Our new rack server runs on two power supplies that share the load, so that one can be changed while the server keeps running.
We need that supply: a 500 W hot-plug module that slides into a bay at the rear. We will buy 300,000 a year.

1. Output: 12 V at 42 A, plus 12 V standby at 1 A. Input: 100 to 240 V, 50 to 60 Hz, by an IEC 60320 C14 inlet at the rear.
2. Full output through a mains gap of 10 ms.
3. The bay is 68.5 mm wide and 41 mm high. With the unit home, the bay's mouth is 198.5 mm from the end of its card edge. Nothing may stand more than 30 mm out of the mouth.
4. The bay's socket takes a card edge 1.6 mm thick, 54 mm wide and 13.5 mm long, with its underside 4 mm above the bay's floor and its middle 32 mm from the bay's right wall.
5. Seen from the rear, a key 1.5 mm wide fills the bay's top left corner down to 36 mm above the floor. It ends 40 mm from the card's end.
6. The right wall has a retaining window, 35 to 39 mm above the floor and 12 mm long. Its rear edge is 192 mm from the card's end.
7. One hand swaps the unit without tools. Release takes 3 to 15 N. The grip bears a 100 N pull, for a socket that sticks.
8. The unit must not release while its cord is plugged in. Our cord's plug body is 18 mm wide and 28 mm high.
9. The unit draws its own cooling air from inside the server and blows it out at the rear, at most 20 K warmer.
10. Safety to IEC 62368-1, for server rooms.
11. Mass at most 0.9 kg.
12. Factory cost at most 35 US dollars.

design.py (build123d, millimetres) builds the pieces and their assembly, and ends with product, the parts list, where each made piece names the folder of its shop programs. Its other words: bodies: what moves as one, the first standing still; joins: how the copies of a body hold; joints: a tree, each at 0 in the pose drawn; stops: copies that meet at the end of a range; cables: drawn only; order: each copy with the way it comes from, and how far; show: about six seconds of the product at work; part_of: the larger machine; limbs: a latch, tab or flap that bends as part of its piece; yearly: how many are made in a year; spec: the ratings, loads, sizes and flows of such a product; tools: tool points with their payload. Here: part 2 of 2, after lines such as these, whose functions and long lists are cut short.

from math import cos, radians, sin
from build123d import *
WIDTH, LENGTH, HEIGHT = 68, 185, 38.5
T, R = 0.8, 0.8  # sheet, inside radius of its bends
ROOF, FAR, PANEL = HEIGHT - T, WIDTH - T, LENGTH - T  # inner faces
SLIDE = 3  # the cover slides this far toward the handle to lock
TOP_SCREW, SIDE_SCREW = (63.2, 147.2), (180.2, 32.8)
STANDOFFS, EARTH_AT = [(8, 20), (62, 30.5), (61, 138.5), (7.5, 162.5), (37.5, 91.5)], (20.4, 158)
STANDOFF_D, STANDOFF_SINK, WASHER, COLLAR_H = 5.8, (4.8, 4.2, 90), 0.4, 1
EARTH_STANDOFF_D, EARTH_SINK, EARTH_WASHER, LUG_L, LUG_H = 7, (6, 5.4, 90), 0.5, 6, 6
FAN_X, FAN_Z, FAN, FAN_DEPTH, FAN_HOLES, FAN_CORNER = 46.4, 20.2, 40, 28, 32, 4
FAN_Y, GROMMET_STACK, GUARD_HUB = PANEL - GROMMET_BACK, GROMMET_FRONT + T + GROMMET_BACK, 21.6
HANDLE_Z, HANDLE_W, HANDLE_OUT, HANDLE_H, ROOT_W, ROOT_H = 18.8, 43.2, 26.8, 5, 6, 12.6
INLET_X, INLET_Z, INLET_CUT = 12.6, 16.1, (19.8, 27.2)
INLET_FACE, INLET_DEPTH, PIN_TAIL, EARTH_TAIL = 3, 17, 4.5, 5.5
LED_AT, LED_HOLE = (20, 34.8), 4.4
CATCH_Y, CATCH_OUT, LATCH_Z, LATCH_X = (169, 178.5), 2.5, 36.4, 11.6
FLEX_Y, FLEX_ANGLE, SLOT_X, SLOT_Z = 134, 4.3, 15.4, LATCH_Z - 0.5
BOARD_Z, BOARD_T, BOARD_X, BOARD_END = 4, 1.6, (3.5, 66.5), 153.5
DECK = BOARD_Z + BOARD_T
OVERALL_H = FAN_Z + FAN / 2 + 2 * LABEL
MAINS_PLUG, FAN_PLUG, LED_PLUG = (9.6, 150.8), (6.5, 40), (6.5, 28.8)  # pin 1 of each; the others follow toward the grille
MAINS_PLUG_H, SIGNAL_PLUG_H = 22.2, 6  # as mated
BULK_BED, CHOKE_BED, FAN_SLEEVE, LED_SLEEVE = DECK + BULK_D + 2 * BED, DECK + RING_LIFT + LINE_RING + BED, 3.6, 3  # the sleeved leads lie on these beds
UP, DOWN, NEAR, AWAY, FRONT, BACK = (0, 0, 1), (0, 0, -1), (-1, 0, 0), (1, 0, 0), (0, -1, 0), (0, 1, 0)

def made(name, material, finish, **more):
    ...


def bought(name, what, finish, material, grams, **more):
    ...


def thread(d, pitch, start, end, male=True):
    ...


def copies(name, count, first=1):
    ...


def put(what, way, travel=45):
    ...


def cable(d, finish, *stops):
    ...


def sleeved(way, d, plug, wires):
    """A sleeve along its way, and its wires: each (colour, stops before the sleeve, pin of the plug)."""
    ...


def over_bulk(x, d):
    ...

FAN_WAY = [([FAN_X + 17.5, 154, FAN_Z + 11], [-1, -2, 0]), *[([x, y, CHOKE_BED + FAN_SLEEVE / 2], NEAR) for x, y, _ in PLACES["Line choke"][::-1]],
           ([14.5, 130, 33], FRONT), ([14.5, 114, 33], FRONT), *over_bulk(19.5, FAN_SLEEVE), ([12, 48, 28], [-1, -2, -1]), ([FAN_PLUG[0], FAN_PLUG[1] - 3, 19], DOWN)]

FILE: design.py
LED_WAY = [([LED_AT[0], LENGTH - 11, LED_AT[1]], FRONT), ([19, 150, 34], FRONT), ([11, 130, 33], FRONT), ([11, 114, 33], FRONT), *over_bulk(16, LED_SLEEVE), ([8, 42, 31], [-1, -4, -1]), ([LED_PLUG[0], LED_PLUG[1] - 1, 19], DOWN)]

FAN_UNIT, INLET_UNIT = "fan 40 x 28 12 V 8 W 23 CFM 400 Pa, four wires in a 600 V sleeve, with plug", "IEC 60320 C14 inlet 250 V 10 A, snap-in"
SOLDERED = ["Header-1", "Fuse-1", "Boost choke-1", "Resonant choke-1", "Output choke-1", "Main transformer-1", "Standby transformer-1", "Bulk capacitor-1", *copies("Line choke", 2), *copies("Output capacitor", 3)]
ON_SINK = [*copies("MOSFET", 3), "Boost diode-1", "Bridge-1"]  # these lie on thermal grease
PIN_Y = LENGTH - INLET_DEPTH

product = {
    "name": "500 W hot-plug server power supply",
    "yearly": 300000,
    "part_of": "rack server",
    "pieces": {
        **made("Base", "galvanised steel DX51D", "zinc steel", threads=[{"male": False, "d": 3, "pitch": 0.5, "from": at, "to": to} for at, to in (
            ([*TOP_SCREW, ROOF], [*TOP_SCREW, ROOF - T - COLLAR_H]), ([T, *SIDE_SCREW], [2 * T + COLLAR_H, *SIDE_SCREW]))]),
        **made("Cover", "galvanised steel DX51D", "zinc steel"),
        **made("Latch", "stainless steel 304", "stainless steel", flexible=True),  # ordered as half-hard strip (ASTM A666), which yields at 760 MPa
        **made("Release tab", "PC-ABS V0", "#7a2c42 plastic"),
        **made("Handle", "PA6-GF30 V0", "black plastic"),
        **made("Floor liner", "PC V0", "black plastic"),
        **made("Roof liner", "PC V0", "black plastic"),
        **made("Near liner", "PC V0", "black plastic"),
        **made("Far liner", "PC V0", "black plastic"),
        **made("Rating label", "PET", "#6fd0ee plastic"),
        **made("Side label", "PET", "#d8d8dc plastic"),
        **made("Hub label", "PET", "#6fb4e6 plastic"),
        **made("Main board", "FR4", "#2f8a4c plastic"),
        **made("Control board", "FR4", "#2f8a4c plastic"),
        **made("Heat sink", "aluminium 6063-T6", "aluminium"),
        **bought("Fan frame", FAN_UNIT, "black plastic", "PBT-GF30", 33),
        **bought("Fan rotor", FAN_UNIT, "black plastic", "PBT-GF30", 15),
        **bought("Fan tape", "acetate cloth tape 30 wide, cut to 40", "#1c1c1e plastic", "acetate", 0.3),
        **bought("Grommet", "rubber grommet 4.8 x 5.8 x 8", "black rubber", "rubber EPDM", 0.1),
        **bought("Inlet", INLET_UNIT, "black plastic", "PA6-GF30 V0", 7),
        **bought("Inlet pin", INLET_UNIT, "nickel", "brass C260", 1),
        **bought("Earth pin", INLET_UNIT, "nickel", "brass C260", 1.2),
        **bought("LED holder", "snap-in holder for a 3 mm LED", "black plastic", "PA6", 0.1),
        "LED": {"bought": "LED 3", "finish": "#2f7a3a plastic"},
        **bought("Fan screw", "thread-forming fan screw 4 x 12 with a shoulder 4.8 x 3", "zinc steel", "steel", 1.7, threads=thread(4, -1.8, -GROMMET_STACK, -12)),
        "Board screw": {"bought": "ISO7045 M3x5"},
        "Earth screw": {"bought": "ISO7045 M4x5"},
        "Device screw": {"bought": "ISO7045 M3x8"},
        **bought("Cover screw", "undercut countersunk screw M3 x 4 with a locking patch", "zinc steel", "steel", 0.3, threads=thread(3, 0.5, -0.7, -4)),
        **bought("Handle screw", "countersunk thread-forming screw 2.5 x 6", "zinc steel", "steel", 0.3, threads=thread(2.5, -1, -0.7, -6)),
        **bought("Rivet", "countersunk tubular rivet 2.5 x 3", "blackened steel", "steel", 0.1, set=True),
        **bought("Standoff", "serrated flare-in standoff M3 x 4 for thin sheet", "zinc steel", "steel", 0.5, set=True, threads=thread(3, 0.5, BOARD_Z, 0, False)),
        **bought("Earth standoff", "serrated flare-in standoff M4 x 4 for thin sheet", "zinc steel", "steel", 0.7, set=True, threads=thread(4, 0.7, BOARD_Z, 0, False)),
        **bought("Earth washer", "toothed lock washer DIN 6797 A4.3", "zinc steel", "spring steel", 0.1),
        **bought("Toothed washer", "toothed lock washer DIN 6797 A3.2", "zinc steel", "spring steel", 0.05),
        **bought("Spring washer", "curved spring washer DIN 137 A3", "zinc steel", "spring steel", 0.06),
        **bought("Earth lug", "right-angle ring terminal M4 for 1 mm2", "tin", "copper", 0.5),
        **bought("Sink pin", "knurled solder pin 1.5 x 7", "tin", "brass C260", 0.1),
        **bought("Header", "right-angle pin header 19 x 2.54", "black plastic", "brass C260", 1),
        **bought("Fuse", "ceramic fuse 5 x 20 T10A H 250 V with leads, sleeved", "black plastic", "ceramic", 1.5),
        **bought("MOSFET", "MOSFET 600 V 99 milliohm TO-220F, 4 W", "black plastic", "epoxy", 2),  # the boost switch loses 7 W and the other two 1.5 each
        **bought("Boost diode", "silicon carbide diode 650 V 6 A TO-220F, 2 W", "black plastic", "epoxy", 2),
        **bought("Bridge", "bridge rectifier GBU 800 V 8 A, 9 W", "black plastic", "epoxy", 4),
        **bought("Line choke", "common-mode choke 2 x 4 mH 7 A, 40 uH stray", "copper", "ferrite", 16),
        **bought("Boost choke", "boost choke 600 uH 8 A on a 27 mm powder ring", "copper", "ferrite", 56),
        **bought("Resonant choke", "litz-wound choke 35 uH 4 A", "#d9b62c plastic", "ferrite", 14),
        **bought("Output choke", "ring choke 1 uH 45 A, six strands", "copper", "copper", 28),
        **bought("Main transformer", "transformer PQ32/25 16 : 1 + 1, 175 uH, reinforced insulation", "#d9b62c plastic", "ferrite", 78),
        **bought("Standby transformer", "flyback transformer EE16 96 : 12 : 13, 1 mH, reinforced insulation", "#d9b62c plastic", "ferrite", 8),
        **bought("Bulk capacitor", "electrolytic capacitor 270 uF 450 V 22 x 45", "#26221f plastic", "aluminium", 32),
        **bought("Silicone bed", "silicone adhesive, flame-retardant", "#e8e8e4 rubber", "silicone", 0.3),
        **bought("Silicone bead", "silicone adhesive, flame-retardant", "#e8e8e4 rubber", "silicone", 0.1),
        **bought("Output capacitor", "electrolytic capacitor 2200 uF 16 V 10 x 30", "#26262a plastic", "aluminium", 4),
    },
    "bodies": {"case": ["Base-1"], "rotor": ["Fan rotor-1"]},
    "joins": [
        *[[name, "Base-1", "stake"] for name in [*copies("Standoff", 5), "Earth standoff-1"]],
        *[[name, "Cover-1", "stake"] for name in copies("Rivet", 4)],
        *[[name, "Latch-1", "stake"] for name in copies("Rivet", 2, 3)],
        *[[name, "Base-1", "snap"] for name in ["Inlet-1", "LED holder-1", *copies("Grommet", 4)]],
        ["Release tab-1", "Latch-1", "press"], ["LED-1", "LED holder-1", "snap"],
        *[[name, "Heat sink-1", "press"] for name in copies("Sink pin", 3)],
        *[[name, "Main board-1", "solder"] for name in [*SOLDERED, *ON_SINK, *copies("Sink pin", 3)]],
        ["Header-1", "Control board-1", "solder"],
        *[[name, "Cover-1", "glue"] for name in ("Roof liner-1", "Near liner-1", "Rating label-1", "Side label-1")],
        *[[name, "Base-1", "glue"] for name in ("Floor liner-1", "Far liner-1", "Hub label-1")],
        *[[name, "Main board-1", "glue"] for name in ("Silicone bed-1", "Boost choke-1", "Main transformer-1", *copies("Output capacitor", 3))],  # with beads of silicone
        *[[name, "Bulk capacitor-1", "glue"] for name in copies("Silicone bed", 2)],
        *[[bead, choke, "glue"] for bead, choke in zip(copies("Silicone bead", 2), copies("Line choke", 2))],
        ["Fan tape-1", "Fan frame-1", "glue"],
    ],
    "joints": [{"name": "fan", "type": "hinge", "on": "case", "moves": "rotor", "at": [FAN_X, FAN_Y, FAN_Z], "axis": FRONT}],
    "limbs": [{"name": "latch", "of": "Latch-1", "box": [[-5, FLEX_Y, 20], [15, 215, 40]], "at": [1.5 * T, FLEX_Y, 30], "axis": DOWN, "range": [0, FLEX_ANGLE], "with": ["Release tab-1"]}],
    "stops": [{"joint": "latch", "at": FLEX_ANGLE, "between": ["latch", "Base-1"]}],
    "cables": [
        cable(2, "brown plastic", ([INLET_X + 2, PIN_Y - PIN_TAIL, INLET_Z + 7], FRONT), ([12, 156, 30], [0, -1, 1]), ([*MAINS_PLUG, DECK + MAINS_PLUG_H], DOWN)),
        cable(2, "blue plastic", ([INLET_X + 2, PIN_Y - PIN_TAIL, INLET_Z - 7], FRONT), ([11, 157, 15], [-1, 0, 2]), ([6.5, 156, 28], [0, -1, 3]), ([7, 149, 33], FRONT), ([MAINS_PLUG[0], MAINS_PLUG[1] - 7.92, DECK + MAINS_PLUG_H], DOWN)),
        *sleeved(FAN_WAY, FAN_SLEEVE, FAN_PLUG, [(colour, [([FAN_X + 8.2 + 0.6 * i, FAN_Y - 1, FAN_Z + 6.2 - 0.85 * i], [2, 0, 1]),
                                                           *[([FAN_X + 18.2 + i % 2, y, FAN_Z + 11.5 - i // 2], FRONT) for y in (FAN_Y - 4, FAN_Y - FAN_DEPTH + 3)]], i)
                                                 for i, colour in enumerate(("black", "red", "yellow", "blue"))]),
        *sleeved(LED_WAY, LED_SLEEVE, LED_PLUG, [(colour, [([LED_AT[0] + 2.5 * i - 1.25, LENGTH - 8, LED_AT[1]], FRONT)], i) for i, colour in enumerate(("black", "white"))]),
        cable(2, "#7fb02a plastic", ([INLET_X - 2, PIN_Y - EARTH_TAIL, INLET_Z], FRONT), ([16, 159.5, 18.5], AWAY), ([EARTH_AT[0], EARTH_AT[1] + LUG_L, BOARD_Z + EARTH_WASHER + LUG_H], DOWN)),
    ],
    "order": [
        {"put": ["Base-1"]},
        put("Far liner-1", NEAR, 70),
        put(copies("Standoff", 5), UP), put("Earth standoff-1", UP),
        put("Hub label-1", BACK, 15),
        put(copies("Grommet", 4), BACK, 15),
        put("Handle-1", BACK, 15), put("Handle screw-1", NEAR, 30), put("Handle screw-2", AWAY, 10),
        put(["Fan frame-1", "Fan rotor-1"], UP),
        put(copies("Fan screw", 4), BACK, 30),
        {"put": ["Floor liner-1"], "path": [[0, 0, 5], [-70, 0, 0]]},
        {"group": "power", "steps": [{"put": ["Heat sink-1"]}, put(copies("Sink pin", 3), DOWN, 10), put(ON_SINK, NEAR, 15), put(copies("Spring washer", 5), NEAR, 10), put(copies("Device screw", 5), NEAR, 15)]},
        {"group": "control", "steps": [{"put": ["Control board-1"]}, put("Header-1", AWAY, 10)]},
        {"group": "board", "steps": [{"put": ["Main board-1"]}, put("@control", UP), put("@power", UP), put("Silicone bed-1", UP), put(SOLDERED[1:], UP)]},
        {"put": ["@board"], "path": [[0, 0, 1.6], [-8, 0, 0], [0, 0, 45]]},
        put(copies("Toothed washer", 5), UP), put(copies("Board screw", 5), UP),
        put(["Inlet-1", *copies("Inlet pin", 2), "Earth pin-1"], BACK, 30),
        put("Earth washer-1", UP), put("Earth lug-1", UP), put("Earth washer-2", UP), put("Earth screw-1", UP),
        put("LED holder-1", BACK, 10), put("LED-1", FRONT, 10),
        put(["Silicone bed-2", *copies("Silicone bead", 2)], UP),  # the fan's and the lamp's leads come sleeved, and are laid in these
        {"group": "lid", "steps": [{"put": ["Cover-1"]}, put("Latch-1", AWAY, 80), put(copies("Rivet", 4), NEAR, 10), {"put": ["Roof liner-1"], "path": [[0, 0, -10], [70, 0, 0]]}, {"put": ["Near liner-1"], "path": [[20, 0, 0], [0, 0, -45]]}, put("Release tab-1", BACK, 15)]},
        {"put": ["@lid"], "path": [[0, -SLIDE, 0], [-4, 0, 0], [0, 0, 45]]},
        put("Cover screw-1", UP, 10), put("Cover screw-2", NEAR, 10),
        put(["Fan tape-1", "Rating label-1"], UP, 10), put("Side label-1", NEAR, 10),
    ],
    "show": [{"light": True, "seconds": 0.5}, {"move": {"fan": 1800}, "seconds": 3, "steady": True}, {"light": False, "seconds": 0.5}, {"move": {"latch": FLEX_ANGLE}, "seconds": 1}, {"move": {"latch": 0}, "seconds": 1}],
    "spec": {
        "size": [WIDTH + CATCH_OUT, 225.3, OVERALL_H], "volts": 230, "watts": 500,  # it takes 100 to 240 V, and 500 W is its output
        "mates": [["Inlet-1", "C14"], ["Fan frame-1", "fan 40"], ["Base-1", "fan 40 seat"]],
        "swap": {"pull": BACK, "grip": "Handle-1", "release": "latch", "tools": False},
        "air": {"in": FRONT, "watts": 58, "rise": 15},
        "loads": [{"on": "Handle-1", "newtons": 100, "way": BACK, "at": [FAN_X, LENGTH + HANDLE_OUT - 3, HANDLE_Z]}],
    },
}
